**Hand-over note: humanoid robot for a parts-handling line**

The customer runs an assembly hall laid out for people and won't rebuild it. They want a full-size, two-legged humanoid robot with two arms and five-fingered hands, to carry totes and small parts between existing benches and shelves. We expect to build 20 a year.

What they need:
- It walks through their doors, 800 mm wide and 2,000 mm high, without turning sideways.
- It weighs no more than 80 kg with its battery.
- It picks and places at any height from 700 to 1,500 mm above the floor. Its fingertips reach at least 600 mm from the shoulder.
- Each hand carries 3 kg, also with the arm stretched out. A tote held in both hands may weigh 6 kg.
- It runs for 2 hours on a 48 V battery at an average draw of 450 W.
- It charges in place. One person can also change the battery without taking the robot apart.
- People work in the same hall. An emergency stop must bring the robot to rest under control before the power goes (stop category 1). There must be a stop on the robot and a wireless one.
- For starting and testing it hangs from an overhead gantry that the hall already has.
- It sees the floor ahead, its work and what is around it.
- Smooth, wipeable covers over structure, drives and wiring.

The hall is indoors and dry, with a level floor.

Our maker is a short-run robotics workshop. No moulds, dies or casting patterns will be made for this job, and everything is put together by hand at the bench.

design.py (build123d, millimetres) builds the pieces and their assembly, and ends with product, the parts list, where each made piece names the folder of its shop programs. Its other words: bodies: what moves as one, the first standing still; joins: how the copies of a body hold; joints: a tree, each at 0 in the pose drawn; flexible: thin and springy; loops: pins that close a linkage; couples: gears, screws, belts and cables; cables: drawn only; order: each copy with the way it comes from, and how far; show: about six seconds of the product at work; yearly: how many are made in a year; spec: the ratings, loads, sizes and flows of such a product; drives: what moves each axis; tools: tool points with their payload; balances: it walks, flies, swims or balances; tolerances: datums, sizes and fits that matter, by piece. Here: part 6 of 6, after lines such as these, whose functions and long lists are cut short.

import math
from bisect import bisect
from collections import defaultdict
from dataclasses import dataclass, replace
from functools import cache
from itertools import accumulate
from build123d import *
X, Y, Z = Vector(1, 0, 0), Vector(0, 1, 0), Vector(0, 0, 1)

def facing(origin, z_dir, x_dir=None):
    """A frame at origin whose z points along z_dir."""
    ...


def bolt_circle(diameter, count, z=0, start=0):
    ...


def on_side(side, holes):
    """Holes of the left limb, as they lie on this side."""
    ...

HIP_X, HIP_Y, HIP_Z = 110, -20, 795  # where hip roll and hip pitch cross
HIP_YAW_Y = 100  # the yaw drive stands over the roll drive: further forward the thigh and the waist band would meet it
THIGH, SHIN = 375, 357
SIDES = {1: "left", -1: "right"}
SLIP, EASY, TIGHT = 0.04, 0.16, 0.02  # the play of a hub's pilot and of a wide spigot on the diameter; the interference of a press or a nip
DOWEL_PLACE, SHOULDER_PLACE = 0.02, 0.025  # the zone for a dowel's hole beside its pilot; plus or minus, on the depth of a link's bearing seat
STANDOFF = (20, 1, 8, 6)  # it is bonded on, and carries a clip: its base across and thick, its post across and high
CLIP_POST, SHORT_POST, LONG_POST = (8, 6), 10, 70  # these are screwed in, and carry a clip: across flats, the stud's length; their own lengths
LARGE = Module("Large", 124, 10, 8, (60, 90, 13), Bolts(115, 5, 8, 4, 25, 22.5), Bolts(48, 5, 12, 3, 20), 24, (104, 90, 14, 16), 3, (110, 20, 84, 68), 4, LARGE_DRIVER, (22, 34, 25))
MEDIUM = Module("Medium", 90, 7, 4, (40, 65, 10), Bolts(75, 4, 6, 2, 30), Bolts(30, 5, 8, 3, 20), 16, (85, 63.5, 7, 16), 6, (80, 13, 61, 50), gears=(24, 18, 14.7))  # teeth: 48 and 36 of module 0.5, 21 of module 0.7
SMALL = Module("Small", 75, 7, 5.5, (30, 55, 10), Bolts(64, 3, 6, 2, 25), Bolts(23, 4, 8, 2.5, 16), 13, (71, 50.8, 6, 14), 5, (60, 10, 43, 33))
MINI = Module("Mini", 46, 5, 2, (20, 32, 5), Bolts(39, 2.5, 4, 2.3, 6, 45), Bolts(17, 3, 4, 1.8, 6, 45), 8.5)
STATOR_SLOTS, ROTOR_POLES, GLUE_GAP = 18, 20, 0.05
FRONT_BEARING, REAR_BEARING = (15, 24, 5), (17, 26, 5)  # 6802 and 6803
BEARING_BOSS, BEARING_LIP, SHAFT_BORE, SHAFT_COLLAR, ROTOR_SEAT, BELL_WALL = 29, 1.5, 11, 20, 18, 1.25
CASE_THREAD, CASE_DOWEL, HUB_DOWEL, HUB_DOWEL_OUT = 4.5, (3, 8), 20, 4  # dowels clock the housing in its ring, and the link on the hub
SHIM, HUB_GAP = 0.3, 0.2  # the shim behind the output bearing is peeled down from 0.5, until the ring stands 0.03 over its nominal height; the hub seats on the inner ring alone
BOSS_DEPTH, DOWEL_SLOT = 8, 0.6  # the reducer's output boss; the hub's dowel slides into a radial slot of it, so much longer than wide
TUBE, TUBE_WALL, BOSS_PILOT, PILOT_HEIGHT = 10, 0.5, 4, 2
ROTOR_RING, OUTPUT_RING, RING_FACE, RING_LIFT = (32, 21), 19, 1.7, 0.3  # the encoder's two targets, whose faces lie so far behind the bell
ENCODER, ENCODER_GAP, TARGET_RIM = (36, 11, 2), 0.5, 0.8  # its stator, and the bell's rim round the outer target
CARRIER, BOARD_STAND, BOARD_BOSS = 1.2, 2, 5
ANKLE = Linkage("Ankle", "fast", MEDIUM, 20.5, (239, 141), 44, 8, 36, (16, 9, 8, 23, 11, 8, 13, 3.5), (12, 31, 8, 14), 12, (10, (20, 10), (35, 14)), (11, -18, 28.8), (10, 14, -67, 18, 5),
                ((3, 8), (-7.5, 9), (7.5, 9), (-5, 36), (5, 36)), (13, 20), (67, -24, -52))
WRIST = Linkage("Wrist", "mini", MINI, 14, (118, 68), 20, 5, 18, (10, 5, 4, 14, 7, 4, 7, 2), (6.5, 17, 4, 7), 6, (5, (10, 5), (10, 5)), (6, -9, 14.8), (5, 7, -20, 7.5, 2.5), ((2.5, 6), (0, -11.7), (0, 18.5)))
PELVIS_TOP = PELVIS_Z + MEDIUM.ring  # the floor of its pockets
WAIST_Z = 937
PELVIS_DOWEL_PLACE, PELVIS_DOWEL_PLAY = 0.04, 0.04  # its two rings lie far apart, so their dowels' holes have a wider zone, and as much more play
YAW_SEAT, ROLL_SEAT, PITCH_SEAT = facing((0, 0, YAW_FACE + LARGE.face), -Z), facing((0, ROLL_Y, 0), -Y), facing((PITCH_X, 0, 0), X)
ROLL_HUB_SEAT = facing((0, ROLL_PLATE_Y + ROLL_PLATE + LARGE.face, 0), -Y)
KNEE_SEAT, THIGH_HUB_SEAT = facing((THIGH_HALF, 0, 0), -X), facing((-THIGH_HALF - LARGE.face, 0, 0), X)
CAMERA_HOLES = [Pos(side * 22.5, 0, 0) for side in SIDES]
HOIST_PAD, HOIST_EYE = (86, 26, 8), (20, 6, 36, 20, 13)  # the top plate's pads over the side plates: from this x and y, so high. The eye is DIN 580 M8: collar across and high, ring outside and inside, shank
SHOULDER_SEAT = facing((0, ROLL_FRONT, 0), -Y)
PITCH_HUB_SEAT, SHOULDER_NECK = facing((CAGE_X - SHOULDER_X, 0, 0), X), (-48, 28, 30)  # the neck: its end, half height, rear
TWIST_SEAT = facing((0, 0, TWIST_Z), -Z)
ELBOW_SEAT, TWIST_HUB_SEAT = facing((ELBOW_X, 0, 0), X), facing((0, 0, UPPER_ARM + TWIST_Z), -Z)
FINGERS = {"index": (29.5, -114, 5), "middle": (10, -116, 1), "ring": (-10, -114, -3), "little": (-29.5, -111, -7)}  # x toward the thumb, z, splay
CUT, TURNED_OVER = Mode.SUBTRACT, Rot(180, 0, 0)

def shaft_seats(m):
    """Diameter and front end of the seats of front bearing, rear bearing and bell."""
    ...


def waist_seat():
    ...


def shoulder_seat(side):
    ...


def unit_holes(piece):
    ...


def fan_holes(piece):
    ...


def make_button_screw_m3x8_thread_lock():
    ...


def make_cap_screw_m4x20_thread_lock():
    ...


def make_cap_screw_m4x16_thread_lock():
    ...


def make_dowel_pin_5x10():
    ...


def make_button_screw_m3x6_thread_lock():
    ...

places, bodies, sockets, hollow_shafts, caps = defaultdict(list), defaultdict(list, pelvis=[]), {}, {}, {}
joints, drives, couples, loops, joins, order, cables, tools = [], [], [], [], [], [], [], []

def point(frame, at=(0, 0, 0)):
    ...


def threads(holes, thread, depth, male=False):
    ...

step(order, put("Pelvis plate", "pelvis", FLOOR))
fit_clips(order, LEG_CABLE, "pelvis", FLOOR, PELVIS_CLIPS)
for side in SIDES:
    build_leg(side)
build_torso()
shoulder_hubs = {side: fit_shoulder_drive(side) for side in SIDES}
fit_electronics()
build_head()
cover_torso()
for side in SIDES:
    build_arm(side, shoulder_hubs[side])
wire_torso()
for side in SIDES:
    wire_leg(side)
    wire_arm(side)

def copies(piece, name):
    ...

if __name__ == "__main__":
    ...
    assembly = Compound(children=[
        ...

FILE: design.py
        *copies(make_button_screw_m3x8_thread_lock(), "Button screw M3x8, thread lock"),  # Button screw M3x8, thread lock
        *copies(make_cap_screw_m4x20_thread_lock(), "Cap screw M4x20, thread lock"),  # Cap screw M4x20, thread lock
        *copies(make_cap_screw_m4x16_thread_lock(), "Cap screw M4x16, thread lock"),  # Cap screw M4x16, thread lock
        *copies(make_dowel_pin_5x10(), "Dowel pin 5x10"),  # Dowel pin 5x10
        *copies(make_button_screw_m3x6_thread_lock(), "Button screw M3x6, thread lock"),  # Button screw M3x6, thread lock
    ])

def both(**moves):
    """The same move of a left and a right joint."""
    return {f"{side} {joint.replace('_', ' ')}": angle for joint, angle in moves.items() for side in SIDES.values()}


def grip(side, angle):
    return {f"{side} {name} finger": angle for name in FINGERS} | {f"{side} thumb": 6}


def post_threads(length):
    return threads([Location()], 4, CLIP_POST[1], male=True) + threads([Pos(0, 0, length)], 4, CLIP_POST[1] + 1)


def dowel_place(at, diameter, zone=DOWEL_PLACE):
    """A dowel's hole, which goes up from z = 0 of its frame."""
    return {"at": point(at, (0, 0, 1.5)), "d": diameter, "position": zone}


def ring_sizes(m, frames, play=TIGHT, zone=DOWEL_PLACE):
    """A link's ring: its face, the bearing's seat and its shoulder, and the holes for the housing's dowel."""
    radius = m.bearing[1] / 2
    seats = [[{"at": point(at, (0, 0, m.proud / 2)), "d": m.bearing[1], "size": "H7"}, {"at": point(at, (radius - 1.5, 0, m.proud)), "place": SHOULDER_PLACE},
              *(dowel_place(at * hole, CASE_DOWEL[0] + play, zone) for hole in bolt_circle(m.mount.circle, 2, 0, 90))] for at in frames]
    return {"datums": [point(frames[0], (0, radius + 1.5, 0)), point(frames[0], (radius, 0, m.proud / 2))], "features": sum(seats, [])}


def hub_seat_sizes(m, at):
    """A link on its hub: its face, the pilot's bore and the dowel's hole."""
    face = at * Pos(0, 0, m.face)
    return {"datums": [point(face, (m.pilot / 2 + 1.5, 0, 0)), point(face, (m.pilot / 2, 0, 1.5))],
            "features": [{"at": point(face, (0, 0, 1.5)), "d": m.pilot, "size": "H7"}, dowel_place(face * m.output.at()[0], m.output.thread + TIGHT)]}


def close_sizes(m):
    """The seats of a module's bearings, reducer, motor and encoder, its dowels, and the faces that set the brake's gap."""
    fit = lambda diameter, z, size: {"at": [-diameter / 2, 0, z], "size": size}
    face = lambda diameter, z, place=0.03: {"at": [-diameter / 2, 0, z], "place": place}
    sizes = lambda datums, *features: {"datums": [[-diameter / 2, 0, z] for diameter, z in datums], "features": list(features)}
    bore, outside, rear_bore, stack = m.bearing[0] + TIGHT, m.bearing[1] + TIGHT, REAR_BEARING[1] + SLIP, (m.stack_front + m.stack_rear) / 2
    pilot, centred = (m.pilot - SLIP, m.face + 0.8), {"position": 0.04}
    return {f"{m.name} rotor shaft": sizes([(SHAFT_COLLAR - 1, m.boss_end), (shaft_seats(m)[1][0], m.boss_end + 2)], *(fit(diameter, front - 1.2, "js6") for diameter, front in shaft_seats(m)),
                                           face(SHAFT_COLLAR - 1, m.boss_end - 1)),
            f"{m.name} rotor bell": sizes([(SHAFT_COLLAR + 2, m.web_rear + m.web), (ROTOR_SEAT, m.web_rear + m.web / 2)], fit(ROTOR_SEAT, m.web_rear + m.web / 2, "H7"),
                                          fit(m.motor[3] - GLUE_GAP, stack, "js7") | centred, fit(ROTOR_RING[0] + GLUE_GAP, m.web_rear - TARGET_RIM / 2, "JS8")),
            f"{m.name} output hub": sizes([(m.pilot + 2, m.face), pilot], fit(bore, m.proud - 1, "js6"), fit(*pilot, "js7"), dowel_place(m.output.at(m.face)[0] * TURNED_OVER, m.output.thread - TIGHT)),
            f"{m.name} gear housing": sizes([(outside + 3, 0), (outside, -2)], fit(outside, -2, "JS7"), face(outside - 3, m.bearing_rear - SHIM + TIGHT), fit(m.reducer[0] + SLIP, m.reducer_front - 1, "JS7"),
                                            *(dowel_place(at * TURNED_OVER, CASE_DOWEL[0] - TIGHT) for at in bolt_circle(m.mount.circle, m.mount.count, 0, 90))),
            f"{m.name} motor housing": sizes([(BEARING_BOSS + 6, m.wall_rear), (rear_bore, m.boss_end + 2)], fit(m.reducer[0] + SLIP, m.reducer_rear + 1, "JS7"), fit(rear_bore, m.boss_end + 2, "JS7"),
                                             fit(FRONT_BEARING[1] + SLIP, m.reducer_rear - BEARING_LIP - 2, "JS7"), fit(m.motor[0] + GLUE_GAP, stack, "JS7") | centred,
                                             *[fit(m.mouth, m.rear + 1, "JS8")] * (m.mouth > m.motor[0]), face(rear_bore - 0.6, m.boss_end + REAR_BEARING[2]),
                                             *[fit(BEARING_BOSS, m.wall_rear - 4, "h8")] * (m is MEDIUM)),
            f"{m.name} board carrier": sizes([(m.mouth + 2, m.rear), (m.mouth - EASY, m.rear + 0.5)], fit(m.mouth - EASY, m.rear + 0.5, "js8"), fit(ENCODER[0] + GLUE_GAP, m.rear - CARRIER / 2, "JS8"))}


# The links' rings, each with its module's size and frames
RINGS = {"Pelvis plate": (LARGE, [Pos(side * HIP_X, HIP_YAW_Y, HIP_Z) * YAW_SEAT for side in SIDES], PELVIS_DOWEL_PLAY, PELVIS_DOWEL_PLACE),
         "Hip yaw bracket": (LARGE, [ROLL_SEAT]), "Hip pitch ring": (LARGE, [PITCH_SEAT]),
         "Waist column": (MEDIUM, [Pos(0, 0, WAIST_Z - PELVIS_TOP)]), "Shoulder bracket": (MEDIUM, [SHOULDER_SEAT]), "Upper arm ring": (SMALL, [TWIST_SEAT]), "Elbow bracket": (SMALL, [ELBOW_SEAT])}
for (side, name), tier, seat in zip(SIDES.items(), ("upper", "lower"), ANKLE.drive_frames):
    RINGS |= {f"Thigh outer plate {name}": (LARGE, on_side(side, [KNEE_SEAT])), f"Torso side plate {name}": (MEDIUM, [shoulder_seat(side)]),
              f"Shin plate {tier} drive": (MEDIUM, [Pos(0, 0, -SHIN) * seat])}
# The links that sit on a hub, likewise
HUB_SEATS = {"Hip yaw bracket": (LARGE, YAW_SEAT), "Hip roll plate": (LARGE, ROLL_HUB_SEAT), "Knee crank": (LARGE, Location()), "Ankle crank": (MEDIUM, Location()),
             "Torso base plate": (MEDIUM, waist_seat()), "Shoulder bracket": (MEDIUM, PITCH_HUB_SEAT), "Upper arm plate": (MEDIUM, SHOULDER_SEAT),
             "Elbow bracket": (SMALL, TWIST_HUB_SEAT), "Forearm plate": (SMALL, ELBOW_SEAT)}
HUB_SEATS |= {f"Thigh inner plate {name}": (LARGE, *on_side(side, [THIGH_HUB_SEAT])) for side, name in SIDES.items()}
CLOSE_SIZES = {piece: sizes for m in (LARGE, MEDIUM, SMALL) for piece, sizes in close_sizes(m).items()} | {piece: ring_sizes(*seats) for piece, seats in RINGS.items()}
for piece, seat in HUB_SEATS.items():
    CLOSE_SIZES.setdefault(piece, hub_seat_sizes(*seat) | {"features": []})["features"] += hub_seat_sizes(*seat)["features"]
REAMED_TOGETHER = [[f"Thigh inner plate {name}", f"Thigh outer plate {name}"] for name in SIDES.values()] + [
    ["Shin plate upper drive", "Shin plate lower drive"], ["Wrist plate upper drive", "Wrist plate lower drive"], ["Hip roll plate", "Hip pitch ring"],
    ["Upper arm plate", "Upper arm ring"], ["Forearm plate", "Forearm ring"]]

product = {
    "name": "Full-size bipedal humanoid robot",
    "yearly": 20,
    "pieces": {
        "Large output hub": {"folder": "large_output_hub", "material": "aluminium 7075-T6", "finish": "bright aluminium"},
        "Large gear housing": {"folder": "large_gear_housing", "material": "aluminium 6061-T6", "finish": "black anodised"},
        "Large motor housing": {"folder": "large_motor_housing", "material": "aluminium 6061-T6", "finish": "black anodised"},
        "Large board carrier": {"folder": "large_board_carrier", "material": "aluminium 6061-T6", "finish": "black anodised"},
        "Large rear cap": {"folder": "large_rear_cap", "material": "aluminium 6061-T6", "finish": "black anodised"},
        "Large rotor shaft": {"folder": "large_rotor_shaft", "material": "alloy steel 42CrMo4", "finish": "blackened steel"},
        "Large rotor bell": {"folder": "large_rotor_bell", "material": "aluminium 7075-T6", "finish": "bright aluminium"},
        "Large cable tube": {"folder": "large_cable_tube", "material": "stainless steel 304", "finish": "stainless steel"},
        "Medium output hub": {"folder": "medium_output_hub", "material": "aluminium 7075-T6", "finish": "bright aluminium"},
        "Medium gear housing": {"folder": "medium_gear_housing", "material": "aluminium 6061-T6", "finish": "black anodised"},
        "Medium motor housing": {"folder": "medium_motor_housing", "material": "aluminium 6061-T6", "finish": "black anodised"},
        "Medium board carrier": {"folder": "medium_board_carrier", "material": "aluminium 6061-T6", "finish": "black anodised"},
        "Medium rear cap": {"folder": "medium_rear_cap", "material": "aluminium 6061-T6", "finish": "black anodised"},
        "Medium rotor shaft": {"folder": "medium_rotor_shaft", "material": "alloy steel 42CrMo4", "finish": "blackened steel"},
        "Medium rotor bell": {"folder": "medium_rotor_bell", "material": "aluminium 7075-T6", "finish": "bright aluminium"},
        "Medium cable tube": {"folder": "medium_cable_tube", "material": "stainless steel 304", "finish": "stainless steel"},
        "Small output hub": {"folder": "small_output_hub", "material": "aluminium 7075-T6", "finish": "bright aluminium"},
        "Small gear housing": {"folder": "small_gear_housing", "material": "aluminium 6061-T6", "finish": "black anodised"},
        "Small motor housing": {"folder": "small_motor_housing", "material": "aluminium 6061-T6", "finish": "black anodised"},
        "Small board carrier": {"folder": "small_board_carrier", "material": "aluminium 6061-T6", "finish": "black anodised"},
        "Small rear cap": {"folder": "small_rear_cap", "material": "aluminium 6061-T6", "finish": "black anodised"},
        "Small rotor shaft": {"folder": "small_rotor_shaft", "material": "alloy steel 42CrMo4", "finish": "blackened steel"},
        "Small rotor bell": {"folder": "small_rotor_bell", "material": "aluminium 7075-T6", "finish": "bright aluminium"},
        "Small cable tube": {"folder": "small_cable_tube", "material": "stainless steel 304", "finish": "stainless steel"},
        "Large motor stator": {"bought": "frameless torque motor 110 x 20, bore 68, 3.8 N m, 11 N m peak, 48 V, with thermistor", "material": "laminated silicon steel", "finish": "steel", "grams": 480},
        "Large motor windings": {"bought": "frameless torque motor 110 x 20, bore 68, 3.8 N m, 11 N m peak, 48 V, with thermistor", "material": "copper, potted", "finish": "copper", "grams": 150},
        "Large motor rotor": {"bought": "frameless torque motor 110 x 20, bore 68, 3.8 N m, 11 N m peak, 48 V, with thermistor", "material": "steel ring with neodymium magnets", "finish": "nickel", "grams": 250},
        "Large output bearing outer ring": {"bought": "crossed roller bearing 60 x 90 x 13, one-piece rings, 24.3 kN, sealed", "material": "bearing steel", "finish": "ground steel", "grams": 175},
        "Large output bearing inner ring": {"bought": "crossed roller bearing 60 x 90 x 13, one-piece rings, 24.3 kN, sealed", "material": "bearing steel", "finish": "ground steel", "grams": 125},
        "Large bearing shim": {"bought": "laminated peel shim 90 x 84, 0.5 thick in layers of 0.025, peeled to about 0.3", "material": "stainless steel", "finish": "stainless steel", "grams": 1.9},
        "Medium motor stator": {"bought": "frameless torque motor 80 x 13, bore 50, 1.4 N m, 3.9 N m peak, 48 V, with thermistor", "material": "laminated silicon steel", "finish": "steel", "grams": 180},
        "Medium motor windings": {"bought": "frameless torque motor 80 x 13, bore 50, 1.4 N m, 3.9 N m peak, 48 V, with thermistor", "material": "copper, potted", "finish": "copper", "grams": 65},
        "Medium motor rotor": {"bought": "frameless torque motor 80 x 13, bore 50, 1.4 N m, 3.9 N m peak, 48 V, with thermistor", "material": "steel ring with neodymium magnets", "finish": "nickel", "grams": 100},
        "Medium output bearing outer ring": {"bought": "crossed roller bearing 40 x 65 x 10, one-piece rings, 10.6 kN, sealed", "material": "bearing steel", "finish": "ground steel", "grams": 85},
        "Medium output bearing inner ring": {"bought": "crossed roller bearing 40 x 65 x 10, one-piece rings, 10.6 kN, sealed", "material": "bearing steel", "finish": "ground steel", "grams": 65},
        "Medium bearing shim": {"bought": "laminated peel shim 65 x 59, 0.5 thick in layers of 0.025, peeled to about 0.3", "material": "stainless steel", "finish": "stainless steel", "grams": 1.4},
        "Small motor stator": {"bought": "frameless torque motor 60 x 10, bore 33, 0.5 N m, 1.5 N m peak, 48 V, with thermistor", "material": "laminated silicon steel", "finish": "steel", "grams": 90},
        "Small motor windings": {"bought": "frameless torque motor 60 x 10, bore 33, 0.5 N m, 1.5 N m peak, 48 V, with thermistor", "material": "copper, potted", "finish": "copper", "grams": 38},
        "Small motor rotor": {"bought": "frameless torque motor 60 x 10, bore 33, 0.5 N m, 1.5 N m peak, 48 V, with thermistor", "material": "steel ring with neodymium magnets", "finish": "nickel", "grams": 40},
        "Small output bearing outer ring": {"bought": "crossed roller bearing 30 x 55 x 10, one-piece rings, 8.36 kN, sealed", "material": "bearing steel", "finish": "ground steel", "grams": 70},
        "Small output bearing inner ring": {"bought": "crossed roller bearing 30 x 55 x 10, one-piece rings, 8.36 kN, sealed", "material": "bearing steel", "finish": "ground steel", "grams": 50},
        "Small bearing shim": {"bought": "laminated peel shim 55 x 49, 0.5 thick in layers of 0.025, peeled to about 0.3", "material": "stainless steel", "finish": "stainless steel", "grams": 1.1},
        "Large planetary ring gear": {"bought": "compound planetary reducer set 104, stepped planets, 27.8 to 1, 100 N m, 300 N m peak", "material": "alloy steel", "finish": "grey steel", "grams": 285},
        "Large planetary carrier": {"bought": "compound planetary reducer set 104, stepped planets, 27.8 to 1, 100 N m, 300 N m peak", "material": "alloy steel", "finish": "bright steel", "grams": 374, "threads": threads(LARGE.hub_screws(LARGE.bearing_rear + BOSS_PILOT), LARGE.output.thread, BOSS_DEPTH)},
        "Large planetary sun": {"bought": "compound planetary reducer set 104, stepped planets, 27.8 to 1, 100 N m, 300 N m peak", "material": "alloy steel, case-hardened", "finish": "bright steel", "grams": 11},
        "Medium planetary ring gear": {"bought": "compound planetary reducer set 85, stepped planets, 25.8 to 1, 35 N m, 100 N m peak", "material": "alloy steel", "finish": "grey steel", "grams": 150},
        "Medium planetary carrier": {"bought": "compound planetary reducer set 85, stepped planets, 25.8 to 1, 35 N m, 100 N m peak", "material": "alloy steel", "finish": "bright steel", "grams": 145, "threads": threads(MEDIUM.hub_screws(MEDIUM.bearing_rear + BOSS_PILOT), MEDIUM.output.thread, BOSS_DEPTH)},
        "Medium planetary sun": {"bought": "compound planetary reducer set 85, stepped planets, 25.8 to 1, 35 N m, 100 N m peak", "material": "alloy steel, case-hardened", "finish": "bright steel", "grams": 13},
        "Medium circular spline": {"bought": "strain wave reducer, short cup component set 25, 100 to 1, 47 N m", "material": "alloy steel", "finish": "grey steel", "grams": 115},
        "Medium flexspline": {"bought": "strain wave reducer, short cup component set 25, 100 to 1, 47 N m", "material": "alloy steel", "finish": "bright steel", "grams": 55, "threads": threads(MEDIUM.hub_screws(MEDIUM.bearing_rear + BOSS_PILOT), MEDIUM.output.thread, BOSS_DEPTH)},
        "Medium wave generator": {"bought": "strain wave reducer, short cup component set 25, 100 to 1, 47 N m", "material": "bearing steel", "finish": "bright steel", "grams": 70},
        "Small circular spline": {"bought": "strain wave reducer, short cup component set 20, 100 to 1, 28 N m", "material": "alloy steel", "finish": "grey steel", "grams": 70},
        "Small flexspline": {"bought": "strain wave reducer, short cup component set 20, 100 to 1, 28 N m", "material": "alloy steel", "finish": "bright steel", "grams": 30, "threads": threads(SMALL.hub_screws(SMALL.bearing_rear + BOSS_PILOT), SMALL.output.thread, BOSS_DEPTH)},
        "Small wave generator": {"bought": "strain wave reducer, short cup component set 20, 100 to 1, 28 N m", "material": "bearing steel", "finish": "bright steel", "grams": 40},
        "Rotor front bearing outer ring": {"bought": "BEARING 6802"},
        "Rotor front bearing inner ring": {"bought": "BEARING 6802"},
        "Rotor rear bearing outer ring": {"bought": "BEARING 6803"},
        "Rotor rear bearing inner ring": {"bought": "BEARING 6803"},
        "Rotor seal": {"bought": "rotary shaft seal 10 x 14 x 3, FKM, springless lip", "material": "rubber FKM", "finish": "black rubber", "grams": 0.5},
        "Rotor encoder ring": {"bought": "dual absolute inductive encoder kit 36 mm: one stator, two concentric targets, 17 bit, SSI, 3.3 V", "material": "FR4", "finish": "dark grey", "grams": 1.6},
        "Output encoder ring": {"bought": "dual absolute inductive encoder kit 36 mm: one stator, two concentric targets, 17 bit, SSI, 3.3 V", "material": "FR4", "finish": "dark grey", "grams": 0.6},
        "Encoder stator": {"bought": "dual absolute inductive encoder kit 36 mm: one stator, two concentric targets, 17 bit, SSI, 3.3 V", "material": "FR4", "finish": "green", "grams": 4},
        "Brake coil": {"bought": "power-off permanent magnet brake 0.6 N m, 24 V, 45 across, armature on a leaf spring", "material": "steel, copper", "finish": "zinc steel", "grams": 80},
        "Brake shim": {"bought": "laminated peel shim 45 x 30, 0.8 thick in layers of 0.025, peeled to about 0.4", "material": "stainless steel", "finish": "stainless steel", "grams": 2.8},
        "Brake disc": {"bought": "power-off permanent magnet brake 0.6 N m, 24 V, 45 across, armature on a leaf spring", "material": "steel", "finish": "grey steel", "grams": 18},
        "Drive board": {"folder": "drive_board", "material": "FR4", "finish": "green"},
        "Large drive board": {"folder": "large_drive_board", "material": "FR4", "finish": "green"},
        "Mini actuator case": {"bought": "mini joint actuator 46 mm: frameless motor, strain wave reducer 11, 100 to 1, 5 N m, 11 N m peak, two absolute encoders, 48 V CAN driver", "material": "aluminium", "finish": "black anodised", "grams": 190, "threads": threads(MINI.mount.at(), MINI.mount.thread, 6)},
        "Mini actuator output": {"bought": "mini joint actuator 46 mm: frameless motor, strain wave reducer 11, 100 to 1, 5 N m, 11 N m peak, two absolute encoders, 48 V CAN driver", "material": "steel", "finish": "bright steel", "grams": 35, "threads": threads(MINI.output.at(MINI.face), MINI.output.thread, 6)},
        "Thermal pad": {"bought": "thermal gap pad 14 x 5, 6 W/mK, self-adhesive", "material": "silicone", "finish": "grey rubber", "grams": 0.8},
        "Cable grommet": {"bought": "rubber grommet for a 12 mm hole, 12 x 8, 1.5 mm panel", "material": "rubber", "finish": "black rubber", "grams": 0.9, "flexible": True},
        "Blind grommet": {"bought": "blind rubber grommet for a 12 mm hole, 1.5 mm panel", "material": "rubber", "finish": "black rubber", "grams": 1.2, "flexible": True},
        "Cable clip 3.5": {"bought": "nylon P-clip 3.5 mm, 10 wide, M4, black", "material": "PA6", "finish": "black plastic", "grams": 0.5, "flexible": True},
        "Cable clip 5": {"bought": "nylon P-clip 5 mm, 10 wide, M4, black", "material": "PA6", "finish": "black plastic", "grams": 0.6, "flexible": True},
        "Cable clip 8": {"bought": "nylon P-clip 8 mm, 10 wide, M4, black", "material": "PA6", "finish": "black plastic", "grams": 0.8, "flexible": True},
        "Cable bush 12x5": {"bought": "split rubber strain relief bush 12 x 5", "material": "rubber", "finish": "black rubber", "grams": 0.6},
        "Cable bush 12x3.5": {"bought": "split rubber strain relief bush 12 x 3.5", "material": "rubber", "finish": "black rubber", "grams": 0.6},
        "Cable bush 8.5x3.5": {"bought": "split rubber strain relief bush 8.5 x 3.5", "material": "rubber", "finish": "black rubber", "grams": 0.3},
        "Bonded standoff": {"bought": "adhesive-bonded standoff M4 x 6, base 20", "material": "aluminium", "finish": "black anodised", "grams": 1.3, "threads": threads([Pos(0, 0, STANDOFF[3])], 4, STANDOFF[3])},
        "Clip post short": {"bought": "hexagon standoff M4 x 10, male and female, 8 across flats", "material": "stainless steel", "finish": "stainless steel", "grams": 4, "threads": post_threads(SHORT_POST)},
        "Clip post long": {"bought": "hexagon standoff M4 x 70, male and female, 8 across flats", "material": "aluminium", "finish": "black anodised", "grams": 10, "threads": post_threads(LONG_POST)},
        "Hub cable sleeve": {"bought": "nylon shoulder sleeve 8.5 x 10", "material": "PA6", "finish": "black plastic", "grams": 0.1},
        "Board screw M2x5, thread lock": {"bought": "ISO7045 M2x5"},
        "Ankle crank": {"folder": "ankle_crank", "material": "aluminium 7075-T6", "finish": "black anodised"},
        "Ankle cross": {"folder": "ankle_cross", "material": "aluminium 7075-T6", "finish": "black anodised"},
        "Ankle toe lug": {"folder": "ankle_toe_lug", "material": "aluminium 7075-T6", "finish": "black anodised"},
        "Ankle heel post": {"folder": "ankle_heel_post", "material": "aluminium 7075-T6", "finish": "black anodised"},
        "Ankle upper rod": {"folder": "ankle_upper_rod", "material": "stainless steel 304", "finish": "stainless steel"},
        "Ankle lower rod": {"folder": "ankle_lower_rod", "material": "stainless steel 304", "finish": "stainless steel"},
        "Ankle pin": {"folder": "ankle_pin", "material": "alloy steel 42CrMo4", "finish": "blackened steel"},
        "Ankle ball stud": {"bought": "link ball joint M8, ball 16, neck 9, hexagon 13, wide angle, stud with thread lock", "material": "bearing steel", "finish": "chrome", "grams": 24, "threads": threads([Location()], ANKLE.ball[5], ANKLE.crank_thick - 1, male=True)},
        "Ankle ball socket": {"bought": "link ball joint M8, ball 16, neck 9, hexagon 13, wide angle, stud with thread lock", "material": "zinc steel", "finish": "zinc steel", "grams": 22, "threads": threads([facing((ANKLE.shank[1], 0, 0), X)], *ANKLE.shank[2:])},
        "Wrist crank": {"folder": "wrist_crank", "material": "aluminium 7075-T6", "finish": "black anodised"},
        "Wrist cross": {"folder": "wrist_cross", "material": "phosphor bronze", "finish": "bronze"},
        "Wrist toe lug": {"folder": "wrist_toe_lug", "material": "aluminium 7075-T6", "finish": "black anodised"},
        "Wrist heel post": {"folder": "wrist_heel_post", "material": "aluminium 7075-T6", "finish": "black anodised"},
        "Wrist upper rod": {"folder": "wrist_upper_rod", "material": "stainless steel 304", "finish": "stainless steel"},
        "Wrist lower rod": {"folder": "wrist_lower_rod", "material": "stainless steel 304", "finish": "stainless steel"},
        "Wrist pin": {"folder": "wrist_pin", "material": "alloy steel 42CrMo4", "finish": "blackened steel"},
        "Wrist ball stud": {"bought": "link ball joint M4, ball 10, neck 5, hexagon 7, wide angle, stud with thread lock", "material": "bearing steel", "finish": "chrome", "grams": 5, "threads": threads([Location()], WRIST.ball[5], WRIST.crank_thick - 1, male=True)},
        "Wrist ball socket": {"bought": "link ball joint M4, ball 10, neck 5, hexagon 7, wide angle, stud with thread lock", "material": "zinc steel", "finish": "zinc steel", "grams": 4, "threads": threads([facing((WRIST.shank[1], 0, 0), X)], *WRIST.shank[2:])},
        "Ankle pitch bush": {"bought": "flanged composite bush 12 x 14 x 12, flange 20", "material": "steel, bronze, PTFE", "finish": "bronze", "grams": 5},
        "Ankle roll bush": {"bought": "flanged composite bush 10 x 12 x 9, flange 18", "material": "steel, bronze, PTFE", "finish": "bronze", "grams": 3.5},
        "Lock nut M4": {"bought": "ISO4035 M4"},
        "Lock nut M8": {"bought": "ISO4035 M8"},
        "Large washer M3": {"bought": "large washer ISO 7093 M3", "material": "zinc steel", "finish": "zinc steel", "grams": 0.3},
        "Large washer M5": {"bought": "large washer ISO 7093 M5", "material": "zinc steel", "finish": "zinc steel", "grams": 1.4},
        "Large washer M8": {"bought": "large washer ISO 7093 M8", "material": "zinc steel", "finish": "zinc steel", "grams": 6},
        "Pelvis plate": {"folder": "pelvis_plate", "material": "aluminium 7075-T6", "finish": "black anodised"},
        "Waist column": {"folder": "waist_column", "material": "aluminium 7075-T6", "finish": "black anodised"},
        "Pelvis cover": {"folder": "pelvis_cover", "material": "PA12", "finish": "#141518 paint"},

        "Hip yaw bracket": {"folder": "hip_yaw_bracket", "material": "aluminium 7075-T6", "finish": "black anodised"},
        "Hip roll plate": {"folder": "hip_roll_plate", "material": "aluminium 7075-T6", "finish": "black anodised"},
        "Hip pitch ring": {"folder": "hip_pitch_ring", "material": "aluminium 7075-T6", "finish": "black anodised"},
        "Foot plate": {"folder": "foot_plate", "material": "aluminium 7075-T6", "finish": "black anodised"},
        "Knee crank": {"folder": "knee_crank", "material": "alloy steel 42CrMo4", "finish": "blackened steel"},
        "Knee rod": {"folder": "knee_rod", "material": "aluminium 7075-T6", "finish": "bright aluminium"},
        "Thigh inner plate left": {"folder": "thigh_inner_plate_left", "material": "aluminium 7075-T6", "finish": "black anodised"},
        "Thigh inner plate right": {"folder": "thigh_inner_plate_right", "material": "aluminium 7075-T6", "finish": "black anodised"},
        "Thigh outer plate left": {"folder": "thigh_outer_plate_left", "material": "aluminium 7075-T6", "finish": "black anodised"},
        "Thigh outer plate right": {"folder": "thigh_outer_plate_right", "material": "aluminium 7075-T6", "finish": "black anodised"},
        "Thigh cover front left": {"folder": "thigh_cover_front_left", "material": "PA12", "finish": "#f2f4f7 paint"},
        "Thigh cover front right": {"folder": "thigh_cover_front_right", "material": "PA12", "finish": "#f2f4f7 paint"},
        "Shin cover front": {"folder": "shin_cover_front", "material": "PA12", "finish": "#c3cad4 paint"},
        "Thigh cover rear left": {"folder": "thigh_cover_rear_left", "material": "PA12", "finish": "#f2f4f7 paint"},
        "Thigh cover rear right": {"folder": "thigh_cover_rear_right", "material": "PA12", "finish": "#f2f4f7 paint"},
        "Shin cover rear": {"folder": "shin_cover_rear", "material": "PA12", "finish": "#c3cad4 paint"},
        "Shin plate upper drive": {"folder": "shin_plate_upper_drive", "material": "aluminium 7075-T6", "finish": "black anodised"},
        "Shin plate lower drive": {"folder": "shin_plate_lower_drive", "material": "aluminium 7075-T6", "finish": "black anodised"},
        "Hip guard left": {"folder": "hip_guard_left", "material": "PA12", "finish": "#141518 paint"},
        "Hip guard right": {"folder": "hip_guard_right", "material": "PA12", "finish": "#141518 paint"},
        "Shin spacer": {"folder": "shin_spacer", "material": "aluminium 6061-T6", "finish": "black anodised"},
        "Lever spacer short": {"folder": "lever_spacer_short", "material": "acetal (POM)", "finish": "black plastic"},
        "Lever spacer long": {"folder": "lever_spacer_long", "material": "acetal (POM)", "finish": "black plastic"},
        "Knee shaft": {"folder": "knee_shaft", "material": "alloy steel 42CrMo4", "finish": "blackened steel"},
        "Knee pin": {"folder": "knee_pin", "material": "alloy steel 42CrMo4", "finish": "blackened steel"},
        "Knee bush": {"bought": "flanged composite bush 20 x 23 x 11.5, flange 30", "material": "steel, bronze, PTFE", "finish": "bronze", "grams": 12},
        "Bush 16x18x10": {"bought": "wrapped plain bearing bush 16 x 18 x 10, PTFE lined", "material": "steel, bronze, PTFE", "finish": "bronze", "grams": 4},
        "Sole": {"folder": "sole", "material": "rubber", "finish": "black rubber"},
        "Shoe": {"folder": "shoe", "material": "PA12", "finish": "#f2f4f7 paint"},
        "Tapping screw 2.9x9.5": {"bought": "TAPPING 2.9x9.5"},
        "Torso base plate": {"folder": "torso_base_plate", "material": "aluminium 7075-T6", "finish": "black anodised"},
        "Torso top plate": {"folder": "torso_top_plate", "material": "aluminium 6061-T6", "finish": "black anodised"},
        "Lifting eye": {"bought": "lifting eye bolt DIN 580 M8, 140 kg", "material": "steel C15E", "finish": "blackened steel", "grams": 55, "threads": threads([Location()], 8, HOIST_EYE[4], male=True)},
        "Neck bracket": {"folder": "neck_bracket", "material": "aluminium 6061-T6", "finish": "black anodised"},
        "Head plate": {"folder": "head_plate", "material": "aluminium 6061-T6", "finish": "black anodised"},
        "Torso side plate left": {"folder": "torso_side_plate_left", "material": "aluminium 7075-T6", "finish": "black anodised"},
        "Torso side plate right": {"folder": "torso_side_plate_right", "material": "aluminium 7075-T6", "finish": "black anodised"},
        "Chest plate": {"folder": "chest_plate", "material": "aluminium 5052-H32", "finish": "black anodised"},
        "Camera holder": {"folder": "camera_holder", "material": "aluminium 5052-H32", "finish": "black anodised"},
        "Battery rail": {"folder": "battery_rail", "material": "aluminium 6061-T6", "finish": "black anodised"},
        "Neck column": {"folder": "neck_column", "material": "aluminium 6061-T6", "finish": "black anodised"},
        "Vision computer": {"bought": "embedded AI computer 12 V 60 W with heat sink, Wi-Fi and wireless stop receiver", "material": "aluminium", "finish": "dark grey", "grams": 750, "threads": threads(unit_holes("Vision computer") + fan_holes("Vision computer"), 3, 7)},
        "Motion computer": {"bought": "embedded motion computer 12 V 25 W with six CAN ports", "material": "aluminium", "finish": "dark grey", "grams": 380, "threads": threads(unit_holes("Motion computer") + fan_holes("Motion computer"), 3, 7)},
        "Converter": {"bought": "DC-DC converter 48 V to 12 V, 120 W", "material": "aluminium", "finish": "dark grey", "grams": 110, "threads": threads(unit_holes("Converter"), 3, 7)},
        "Depth camera": {"bought": "stereo depth camera 90 x 25 x 25, USB 3, 5 V 2 W", "material": "aluminium, glass", "finish": "dark grey", "grams": 72, "threads": threads([at * Rot(180, 0, 0) for at in CAMERA_HOLES], 3, 7)},
        "Collar camera": {"bought": "fisheye camera module 13 mm, USB, 5 V 0.5 W", "material": "glass, plastic", "finish": "black glass", "grams": 2.5},
        "Camera spacer": {"bought": "aluminium spacer M3, 7 x 36", "material": "aluminium", "finish": "aluminium", "grams": 3},
        "Board standoff": {"bought": "aluminium spacer M3, 6 x 5", "material": "aluminium", "finish": "aluminium", "grams": 0.3},
        "Nut M3": {"bought": "ISO4032 M3"},
        "Battery": {"bought": "lithium-ion battery pack 48 V 25 Ah, 1200 Wh, 13 x 5 cells 21700, 100 A peak, with BMS protection, thermistor, fuse, charge port and switch input", "material": "lithium cells in an aluminium case", "finish": "#30343a plastic", "grams": 6400},
        "Battery pad": {"bought": "soft foam pad 70 x 100 x 7.5, self-adhesive", "material": "foam", "finish": "black rubber", "grams": 3},
        "Cooling fan": {"bought": "fan 60 x 10, 12 V 1.5 W", "material": "PBT", "finish": "black plastic", "grams": 26},
        "Braking resistor": {"bought": "aluminium-housed wirewound resistor 3.3 ohm, 50 W, 2 kJ pulse", "material": "aluminium, ceramic", "finish": "brass", "grams": 32},
        "Inertial unit": {"bought": "inertial measurement unit, six axes, 12 V 0.5 W", "material": "aluminium", "finish": "#b02020 paint", "grams": 40},
        "Emergency stop button": {"bought": "latching mushroom stop button M16 x 1, two NC contacts, with leads", "material": "PA6", "finish": "#d01818 plastic", "grams": 22, "threads": [{"male": True, "d": 16, "pitch": 1, "from": [0, 0, -10], "to": [0, 0, -1]}]},
        "On button": {"bought": "panel push button 16 mm, latching, flush, 3 A, with leads", "material": "stainless steel", "finish": "stainless steel", "grams": 14, "threads": [{"male": True, "d": 16, "pitch": 1, "from": [0, 0, -10], "to": [0, 0, -1]}]},
        "Charge socket": {"bought": "panel charge socket 16 mm, 60 V 10 A, keyed, touch-proof, with cap and lead", "material": "nickel-plated brass", "finish": "nickel", "grams": 18, "threads": [{"male": True, "d": 16, "pitch": 1, "from": [0, 0, -10], "to": [0, 0, -1]}]},
        "Service socket": {"bought": "panel network socket 16 mm, eight poles, keyed, with cap and lead", "material": "nickel-plated brass", "finish": "nickel", "grams": 16, "threads": [{"male": True, "d": 16, "pitch": 1, "from": [0, 0, -10], "to": [0, 0, -1]}]},
        "Button nut": {"bought": "panel nut M16 x 1", "material": "PA6", "finish": "black plastic", "grams": 1, "threads": [{"male": False, "d": 16, "pitch": 1, "from": [0, 0, -7], "to": [0, 0, -3]}]},
        "Power board": {"folder": "power_board", "material": "FR4", "finish": "green"},
        "Waist band front": {"folder": "waist_band_front", "material": "PA12", "finish": "#c3cad4 paint"},
        "Torso shell lower front": {"folder": "torso_shell_lower_front", "material": "PA12", "finish": "#141518 paint"},
        "Torso shell upper front": {"folder": "torso_shell_upper_front", "material": "PA12", "finish": "#141518 paint"},
        "Waist band rear": {"folder": "waist_band_rear", "material": "PA12", "finish": "#c3cad4 paint"},
        "Torso shell lower rear": {"folder": "torso_shell_lower_rear", "material": "PA12", "finish": "#141518 paint"},
        "Torso shell upper rear": {"folder": "torso_shell_upper_rear", "material": "PA12", "finish": "#141518 paint"},
        "Vest chest": {"folder": "vest_chest", "material": "PA12", "finish": "#f2f4f7 paint"},
        "Vest belly": {"folder": "vest_belly", "material": "PA12", "finish": "#f2f4f7 paint"},
        "Chest window": {"folder": "chest_window", "material": "acrylic", "finish": "#07070a glossy plastic"},
        "Band window": {"folder": "band_window", "material": "acrylic", "finish": "#07070a glossy plastic"},
        "Visor": {"folder": "visor", "material": "resin", "finish": "#07070a glossy plastic"},
        "Back panel": {"folder": "back_panel", "material": "PA12", "finish": "#f2f4f7 paint"},
        "Battery door": {"folder": "battery_door", "material": "PA12", "finish": "#f2f4f7 paint"},
        "Collar": {"folder": "collar", "material": "PA12", "finish": "#141518 paint"},
        "Head shell": {"folder": "head_shell", "material": "PA12", "finish": "#f2f4f7 paint"},
        "Shoulder bracket": {"folder": "shoulder_bracket", "material": "aluminium 7075-T6", "finish": "black anodised"},
        "Shoulder lid": {"folder": "shoulder_lid", "material": "aluminium 5052-H32", "finish": "black anodised"},
        "Upper arm plate": {"folder": "upper_arm_plate", "material": "aluminium 7075-T6", "finish": "black anodised"},
        "Upper arm ring": {"folder": "upper_arm_ring", "material": "aluminium 7075-T6", "finish": "black anodised"},
        "Elbow bracket": {"folder": "elbow_bracket", "material": "aluminium 7075-T6", "finish": "black anodised"},
        "Forearm plate": {"folder": "forearm_plate", "material": "aluminium 7075-T6", "finish": "black anodised"},
        "Forearm ring": {"folder": "forearm_ring", "material": "aluminium 7075-T6", "finish": "black anodised"},
        "Forearm block": {"folder": "forearm_block", "material": "aluminium 7075-T6", "finish": "black anodised"},
        "Hand flange": {"folder": "hand_flange", "material": "aluminium 7075-T6", "finish": "black anodised"},
        "Wrist plate upper drive": {"folder": "wrist_plate_upper_drive", "material": "aluminium 7075-T6", "finish": "black anodised"},
        "Wrist plate lower drive": {"folder": "wrist_plate_lower_drive", "material": "aluminium 7075-T6", "finish": "black anodised"},
        "Shoulder cover left": {"folder": "shoulder_cover_left", "material": "PA12", "finish": "#f2f4f7 paint"},
        "Shoulder cover right": {"folder": "shoulder_cover_right", "material": "PA12", "finish": "#f2f4f7 paint"},
        "Upper arm shell front left": {"folder": "upper_arm_shell_front_left", "material": "PA12", "finish": "#141518 paint"},
        "Upper arm shell front right": {"folder": "upper_arm_shell_front_right", "material": "PA12", "finish": "#141518 paint"},
        "Upper arm shell rear left": {"folder": "upper_arm_shell_rear_left", "material": "PA12", "finish": "#141518 paint"},
        "Upper arm shell rear right": {"folder": "upper_arm_shell_rear_right", "material": "PA12", "finish": "#141518 paint"},
        "Elbow liner": {"folder": "elbow_liner", "material": "PA12", "finish": "#141518 paint"},
        "Elbow cover outer": {"folder": "elbow_cover_outer", "material": "PA12", "finish": "#f2f4f7 paint"},
        "Elbow cover inner": {"folder": "elbow_cover_inner", "material": "PA12", "finish": "#f2f4f7 paint"},
        "Forearm shell A": {"folder": "forearm_shell_a", "material": "PA12", "finish": "#f2f4f7 paint"},
        "Forearm shell B": {"folder": "forearm_shell_b", "material": "PA12", "finish": "#f2f4f7 paint"},
        "Palm left": {"folder": "palm_left", "material": "PA12", "finish": "black plastic"},
        "Knuckle bar left": {"folder": "knuckle_bar_left", "material": "PA12", "finish": "#f2f4f7 paint"},
        "Back plate left": {"folder": "back_plate_left", "material": "PA12", "finish": "#f2f4f7 paint"},
        "Thumb base left": {"folder": "thumb_base_left", "material": "PA12", "finish": "black plastic"},
        "Palm right": {"folder": "palm_right", "material": "PA12", "finish": "black plastic"},
        "Knuckle bar right": {"folder": "knuckle_bar_right", "material": "PA12", "finish": "#f2f4f7 paint"},
        "Back plate right": {"folder": "back_plate_right", "material": "PA12", "finish": "#f2f4f7 paint"},
        "Thumb base right": {"folder": "thumb_base_right", "material": "PA12", "finish": "black plastic"},
        "Finger phalanx": {"folder": "finger_phalanx", "material": "PA12", "finish": "black plastic"},
        "Finger tip": {"folder": "finger_tip", "material": "PA12", "finish": "black plastic"},
        "Finger link": {"folder": "finger_link", "material": "stainless steel 304", "finish": "stainless steel"},
        "Thumb phalanx": {"folder": "thumb_phalanx", "material": "PA12", "finish": "black plastic"},
        "Thumb tip": {"folder": "thumb_tip", "material": "PA12", "finish": "black plastic"},
        "Thumb link": {"folder": "thumb_link", "material": "stainless steel 304", "finish": "stainless steel"},
        "Finger drive case": {"bought": "miniature finger actuator: coreless motor 12 V, self-locking worm gearbox 0.6 N m, 1.2 N m peak, position encoder", "material": "aluminium, steel", "finish": "dark grey", "grams": 26},
        "Finger drive output": {"bought": "miniature finger actuator: coreless motor 12 V, self-locking worm gearbox 0.6 N m, 1.2 N m peak, position encoder", "material": "steel", "finish": "bright steel", "grams": 7},
        "Spring pin 2x14": {"bought": "slotted spring pin ISO 8752 2 x 14", "material": "spring steel", "finish": "blackened steel", "grams": 0.2},
        "Spring pin 3x24": {"bought": "slotted spring pin ISO 8752 3 x 24", "material": "spring steel", "finish": "blackened steel", "grams": 0.8},
        "Link pin": {"bought": "round head grooved pin ISO 8746 2 x 5", "material": "stainless steel", "finish": "stainless steel", "grams": 0.2},
        "Tip bush": {"bought": "plain brass bush 2 x 4 x 4", "material": "brass", "finish": "brass", "grams": 0.3},
        "Hand controller": {"bought": "six-channel motor driver module, CAN, 48 V in, 12 V 2 A out", "material": "potted board", "finish": "green", "grams": 6},
        "Cap screw M3x8, thread lock": {"bought": "ISO4762 M3x8"},
        "Cap screw M2.5x6, thread lock": {"bought": "ISO4762 M2.5x6"},
        "Cap screw M2.5x8, thread lock": {"bought": "ISO4762 M2.5x8"},
        "Cap screw M2.5x12, thread lock": {"bought": "ISO4762 M2.5x12"},
        "Cap screw M2.5x20, thread lock": {"bought": "ISO4762 M2.5x20"},
        "Cap screw M4x30, thread lock": {"bought": "ISO4762 M4x30"},
        "Cap screw M5x20, thread lock": {"bought": "ISO4762 M5x20"},
        "Cap screw M5x25, thread lock": {"bought": "ISO4762 M5x25"},
        "Cap screw M6x16, thread lock": {"bought": "ISO4762 M6x16"},
        "Cap screw M5x12, thread lock": {"bought": "ISO4762 M5x12"},
        "Dowel pin 10x20": {"bought": "ISO2338 10x20"},
        "Dowel pin 10x35": {"bought": "ISO2338 10x35"},
        "Dowel pin 2.5x6": {"bought": "ISO2338 2.5x6"},
        "Dowel pin 3x8": {"bought": "ISO2338 3x8"},
        "Dowel pin 4x12": {"bought": "ISO2338 4x12"},
        "Dowel pin 4x20": {"bought": "ISO2338 4x20"},
        "Dowel pin 5x12": {"bought": "ISO2338 5x12"},
        "Dowel pin 5x20": {"bought": "ISO2338 5x20"},
        "Button screw M5x10, thread lock": {"bought": "ISO7380 M5x10"},
        "Button screw M8x16, thread lock": {"bought": "ISO7380 M8x16"},
        "Button screw M4x8, thread lock": {"bought": "ISO7380 M4x8"},
        "Cap screw M4x12, thread lock": {"bought": "ISO4762 M4x12"},
        "Cap screw M3x16, thread lock": {"bought": "ISO4762 M3x16"},
        "Cap screw M3x45, thread lock": {"bought": "ISO4762 M3x45"},
        "Cap screw M3x14, thread lock": {"bought": "ISO4762 M3x14"},
        "Cap screw M4x10, thread lock": {"bought": "ISO4762 M4x10"},
        "Cap screw M3x10, thread lock": {"bought": "ISO4762 M3x10"},
        "Cap screw M3x6, thread lock": {"bought": "ISO4762 M3x6"},
        "Cap screw M3x25, thread lock": {"bought": "ISO4762 M3x25"},
        "Cap screw M5x8, thread lock": {"bought": "ISO4762 M5x8"},
        "Button screw M3x8, thread lock": {"bought": "ISO7380 M3x8"},
        "Cap screw M4x20, thread lock": {"bought": "ISO4762 M4x20"},
        "Cap screw M4x16, thread lock": {"bought": "ISO4762 M4x16"},
        "Dowel pin 5x10": {"bought": "ISO2338 5x10"},
        "Button screw M3x6, thread lock": {"bought": "ISO7380 M3x6"},
    },
    "bodies": dict(bodies),
    # Pads and foam stick by their own adhesive; bearings, suns and wave generators are set with retaining compound, standoffs and bushes with epoxy: all are listed as glue
    "joins": joins,
    # Each axis runs through its whole range, but not with every pose of the others: a hanging arm meets the hip below 7 degrees
    # of roll, the legs meet at 16 degrees of inward roll, and a wrist bent fully either way rolls half as far.
    # The controller keeps the links apart; no stops are fitted
    "joints": joints,
    "couples": couples,
    "loops": loops,
    "drives": drives,
    "tools": tools,
    "balances": True,
    "tolerances": {piece: {"general": "ISO 2768-mK", **sizes} for piece, sizes in CLOSE_SIZES.items()} | {"together": REAMED_TOGETHER},
    # Supply rails and what they feed
    # BATT   48 V (54.6 full), 60 A, 100 A peak: battery, through its fuse and its BMS, which the on button wakes, to the power board.
    #        The charge socket goes to the BMS's charge port, 10 A
    # DRIVE  BATT through the DC relays K1 and K2 in series. With K1 shut, a switched 10 ohms across K2 charges it to within 3 V before K2 shuts.
    #        Above 57 V a chopper dumps braking energy into the braking resistor, 1 kW. Each limb has a fuse and a power and CAN chain:
    #          each leg  30 A, 5 x 0.75 mm2 a pole on five contacts, 5.4 A each at 27 A: hip yaw, hip roll, hip pitch, knee. The knee's two outlets
    #                    feed the ankle drives and one of the left hip yaw's the waist, each by 10 A and 2 x 0.5 mm2 a pole on two contacts
    #          each arm  10 A, 2 x 0.5 mm2 a pole on two contacts, thin-walled from the arm twist on: shoulder pitch and roll, arm twist, elbow,
    #                    forearm twist, both wrist drives, hand controller
    #          neck      3 A, 0.25 mm2 on one contact: its two drives
    # LOGIC  48 V, 7.5 A fuse: two converters, 12 V 10 A each, for the vision computer and the motion computer
    # 12 V   from each computer its fan, and from the motion computer the inertial unit; from the power board's own converter, 1 A: the cage's fans
    # 5 V    by USB from the vision computer: three depth cameras, three collar cameras. The service socket is its network port
    # Each module's own drive board carries its motor's bridge, the encoder's and the thermistor's inputs, the brake's output, and a socket in and out.
    # The mini actuators have such a board inside; each hand controller drives six finger motors at 12 V.
    # The large motor (0.14 N m/A) takes 27 A rated and 80 A for a second, the medium one 11 and 30 A. The controller keeps a leg under 27 A from its rail,
    # 60 A for a second. A solder jumper on a chain's last board sets the bus's second 120 ohms.
    # The plugs are keyed and latch (Micro-Fit 3.0: a contact takes 0.75 mm2 at most, and 5.5 A in a full housing). A chain's cores lie loose in a braided sleeve,
    # so that they can twist; they go through bores and grommets with their contacts crimped on, and then these click into the plug.
    # The USB leads are bought with their plugs, and pass no bore: the head camera's is laid beside the neck before the collar goes on.
    # The stop button has two channels. Either tells the power board's supervisor, and the robot crouches and sits down under power;
    # 3 s later each channel's own timer opens its relay, whatever the software does, and the brakes of waist and shoulders close (stop category 1).
    # The wireless stop and the loss of the motion computer's heartbeat do the same through the supervisor. It reads the voltage behind each relay to find
    # a welded contact, and starts again only on the operator's command. The robot is set to zero, started and tested hanging from its lifting eyes,
    # on two plumb slings from a spreader bar.
    # A sheath's cores are drawn as one; plugs and the encoders' leads are not drawn
    "cables": cables,
    "order": order,
    "show": [
        {"move": {"right arm twist": 25, "right elbow": 35, "right wrist roll": 12, "neck yaw": -25}, "seconds": 0.6},
        {"move": {"right arm twist": -20, "right elbow": 10, "right wrist roll": -12, "neck yaw": 25}, "seconds": 0.6},
        {"move": {"right shoulder pitch": 53, "right shoulder roll": -18, "right arm twist": -14, "right elbow": 0, "right forearm twist": -54, "right wrist pitch": -26,
                  "right wrist roll": 0, "right thumb swing": 22, "left thumb swing": -32, "left shoulder pitch": -32, "left shoulder roll": -8, "left arm twist": -26, "left elbow": 23, "left forearm twist": 13,
                  "neck yaw": 0, "neck pitch": 12} | both(hip_pitch=-38, knee=68, ankle_pitch=-30), "seconds": 1.4},
        {"move": grip("left", 22) | grip("right", 44) | {"left wrist pitch": 10, "left wrist roll": 8}, "seconds": 0.6},
        {"move": {"left elbow": 60, "right elbow": 37, "neck pitch": 0} | both(hip_pitch=0, knee=0, ankle_pitch=0), "seconds": 1.2},
        {"move": {"waist": 35, "neck yaw": 20, "left hip yaw": 15, "left hip roll": 10, "left hip pitch": -30, "left knee": 50, "left ankle pitch": -20, "left ankle roll": 8}, "seconds": 0.8},
        {"move": {"waist": -20, "neck yaw": 0, "left hip yaw": 0, "left hip roll": 0, "left hip pitch": 0, "left knee": 0, "left ankle pitch": 0, "left ankle roll": 0,
                  "right hip yaw": 15, "right hip roll": 10, "right hip pitch": -30, "right knee": 50, "right ankle pitch": -20, "right ankle roll": -8}, "seconds": 0.9},
    ],
    "spec": {"grams": 70000, "size": [None, None, 1700], "volts": 48, "watts": 450, "run_hours": 2},
}
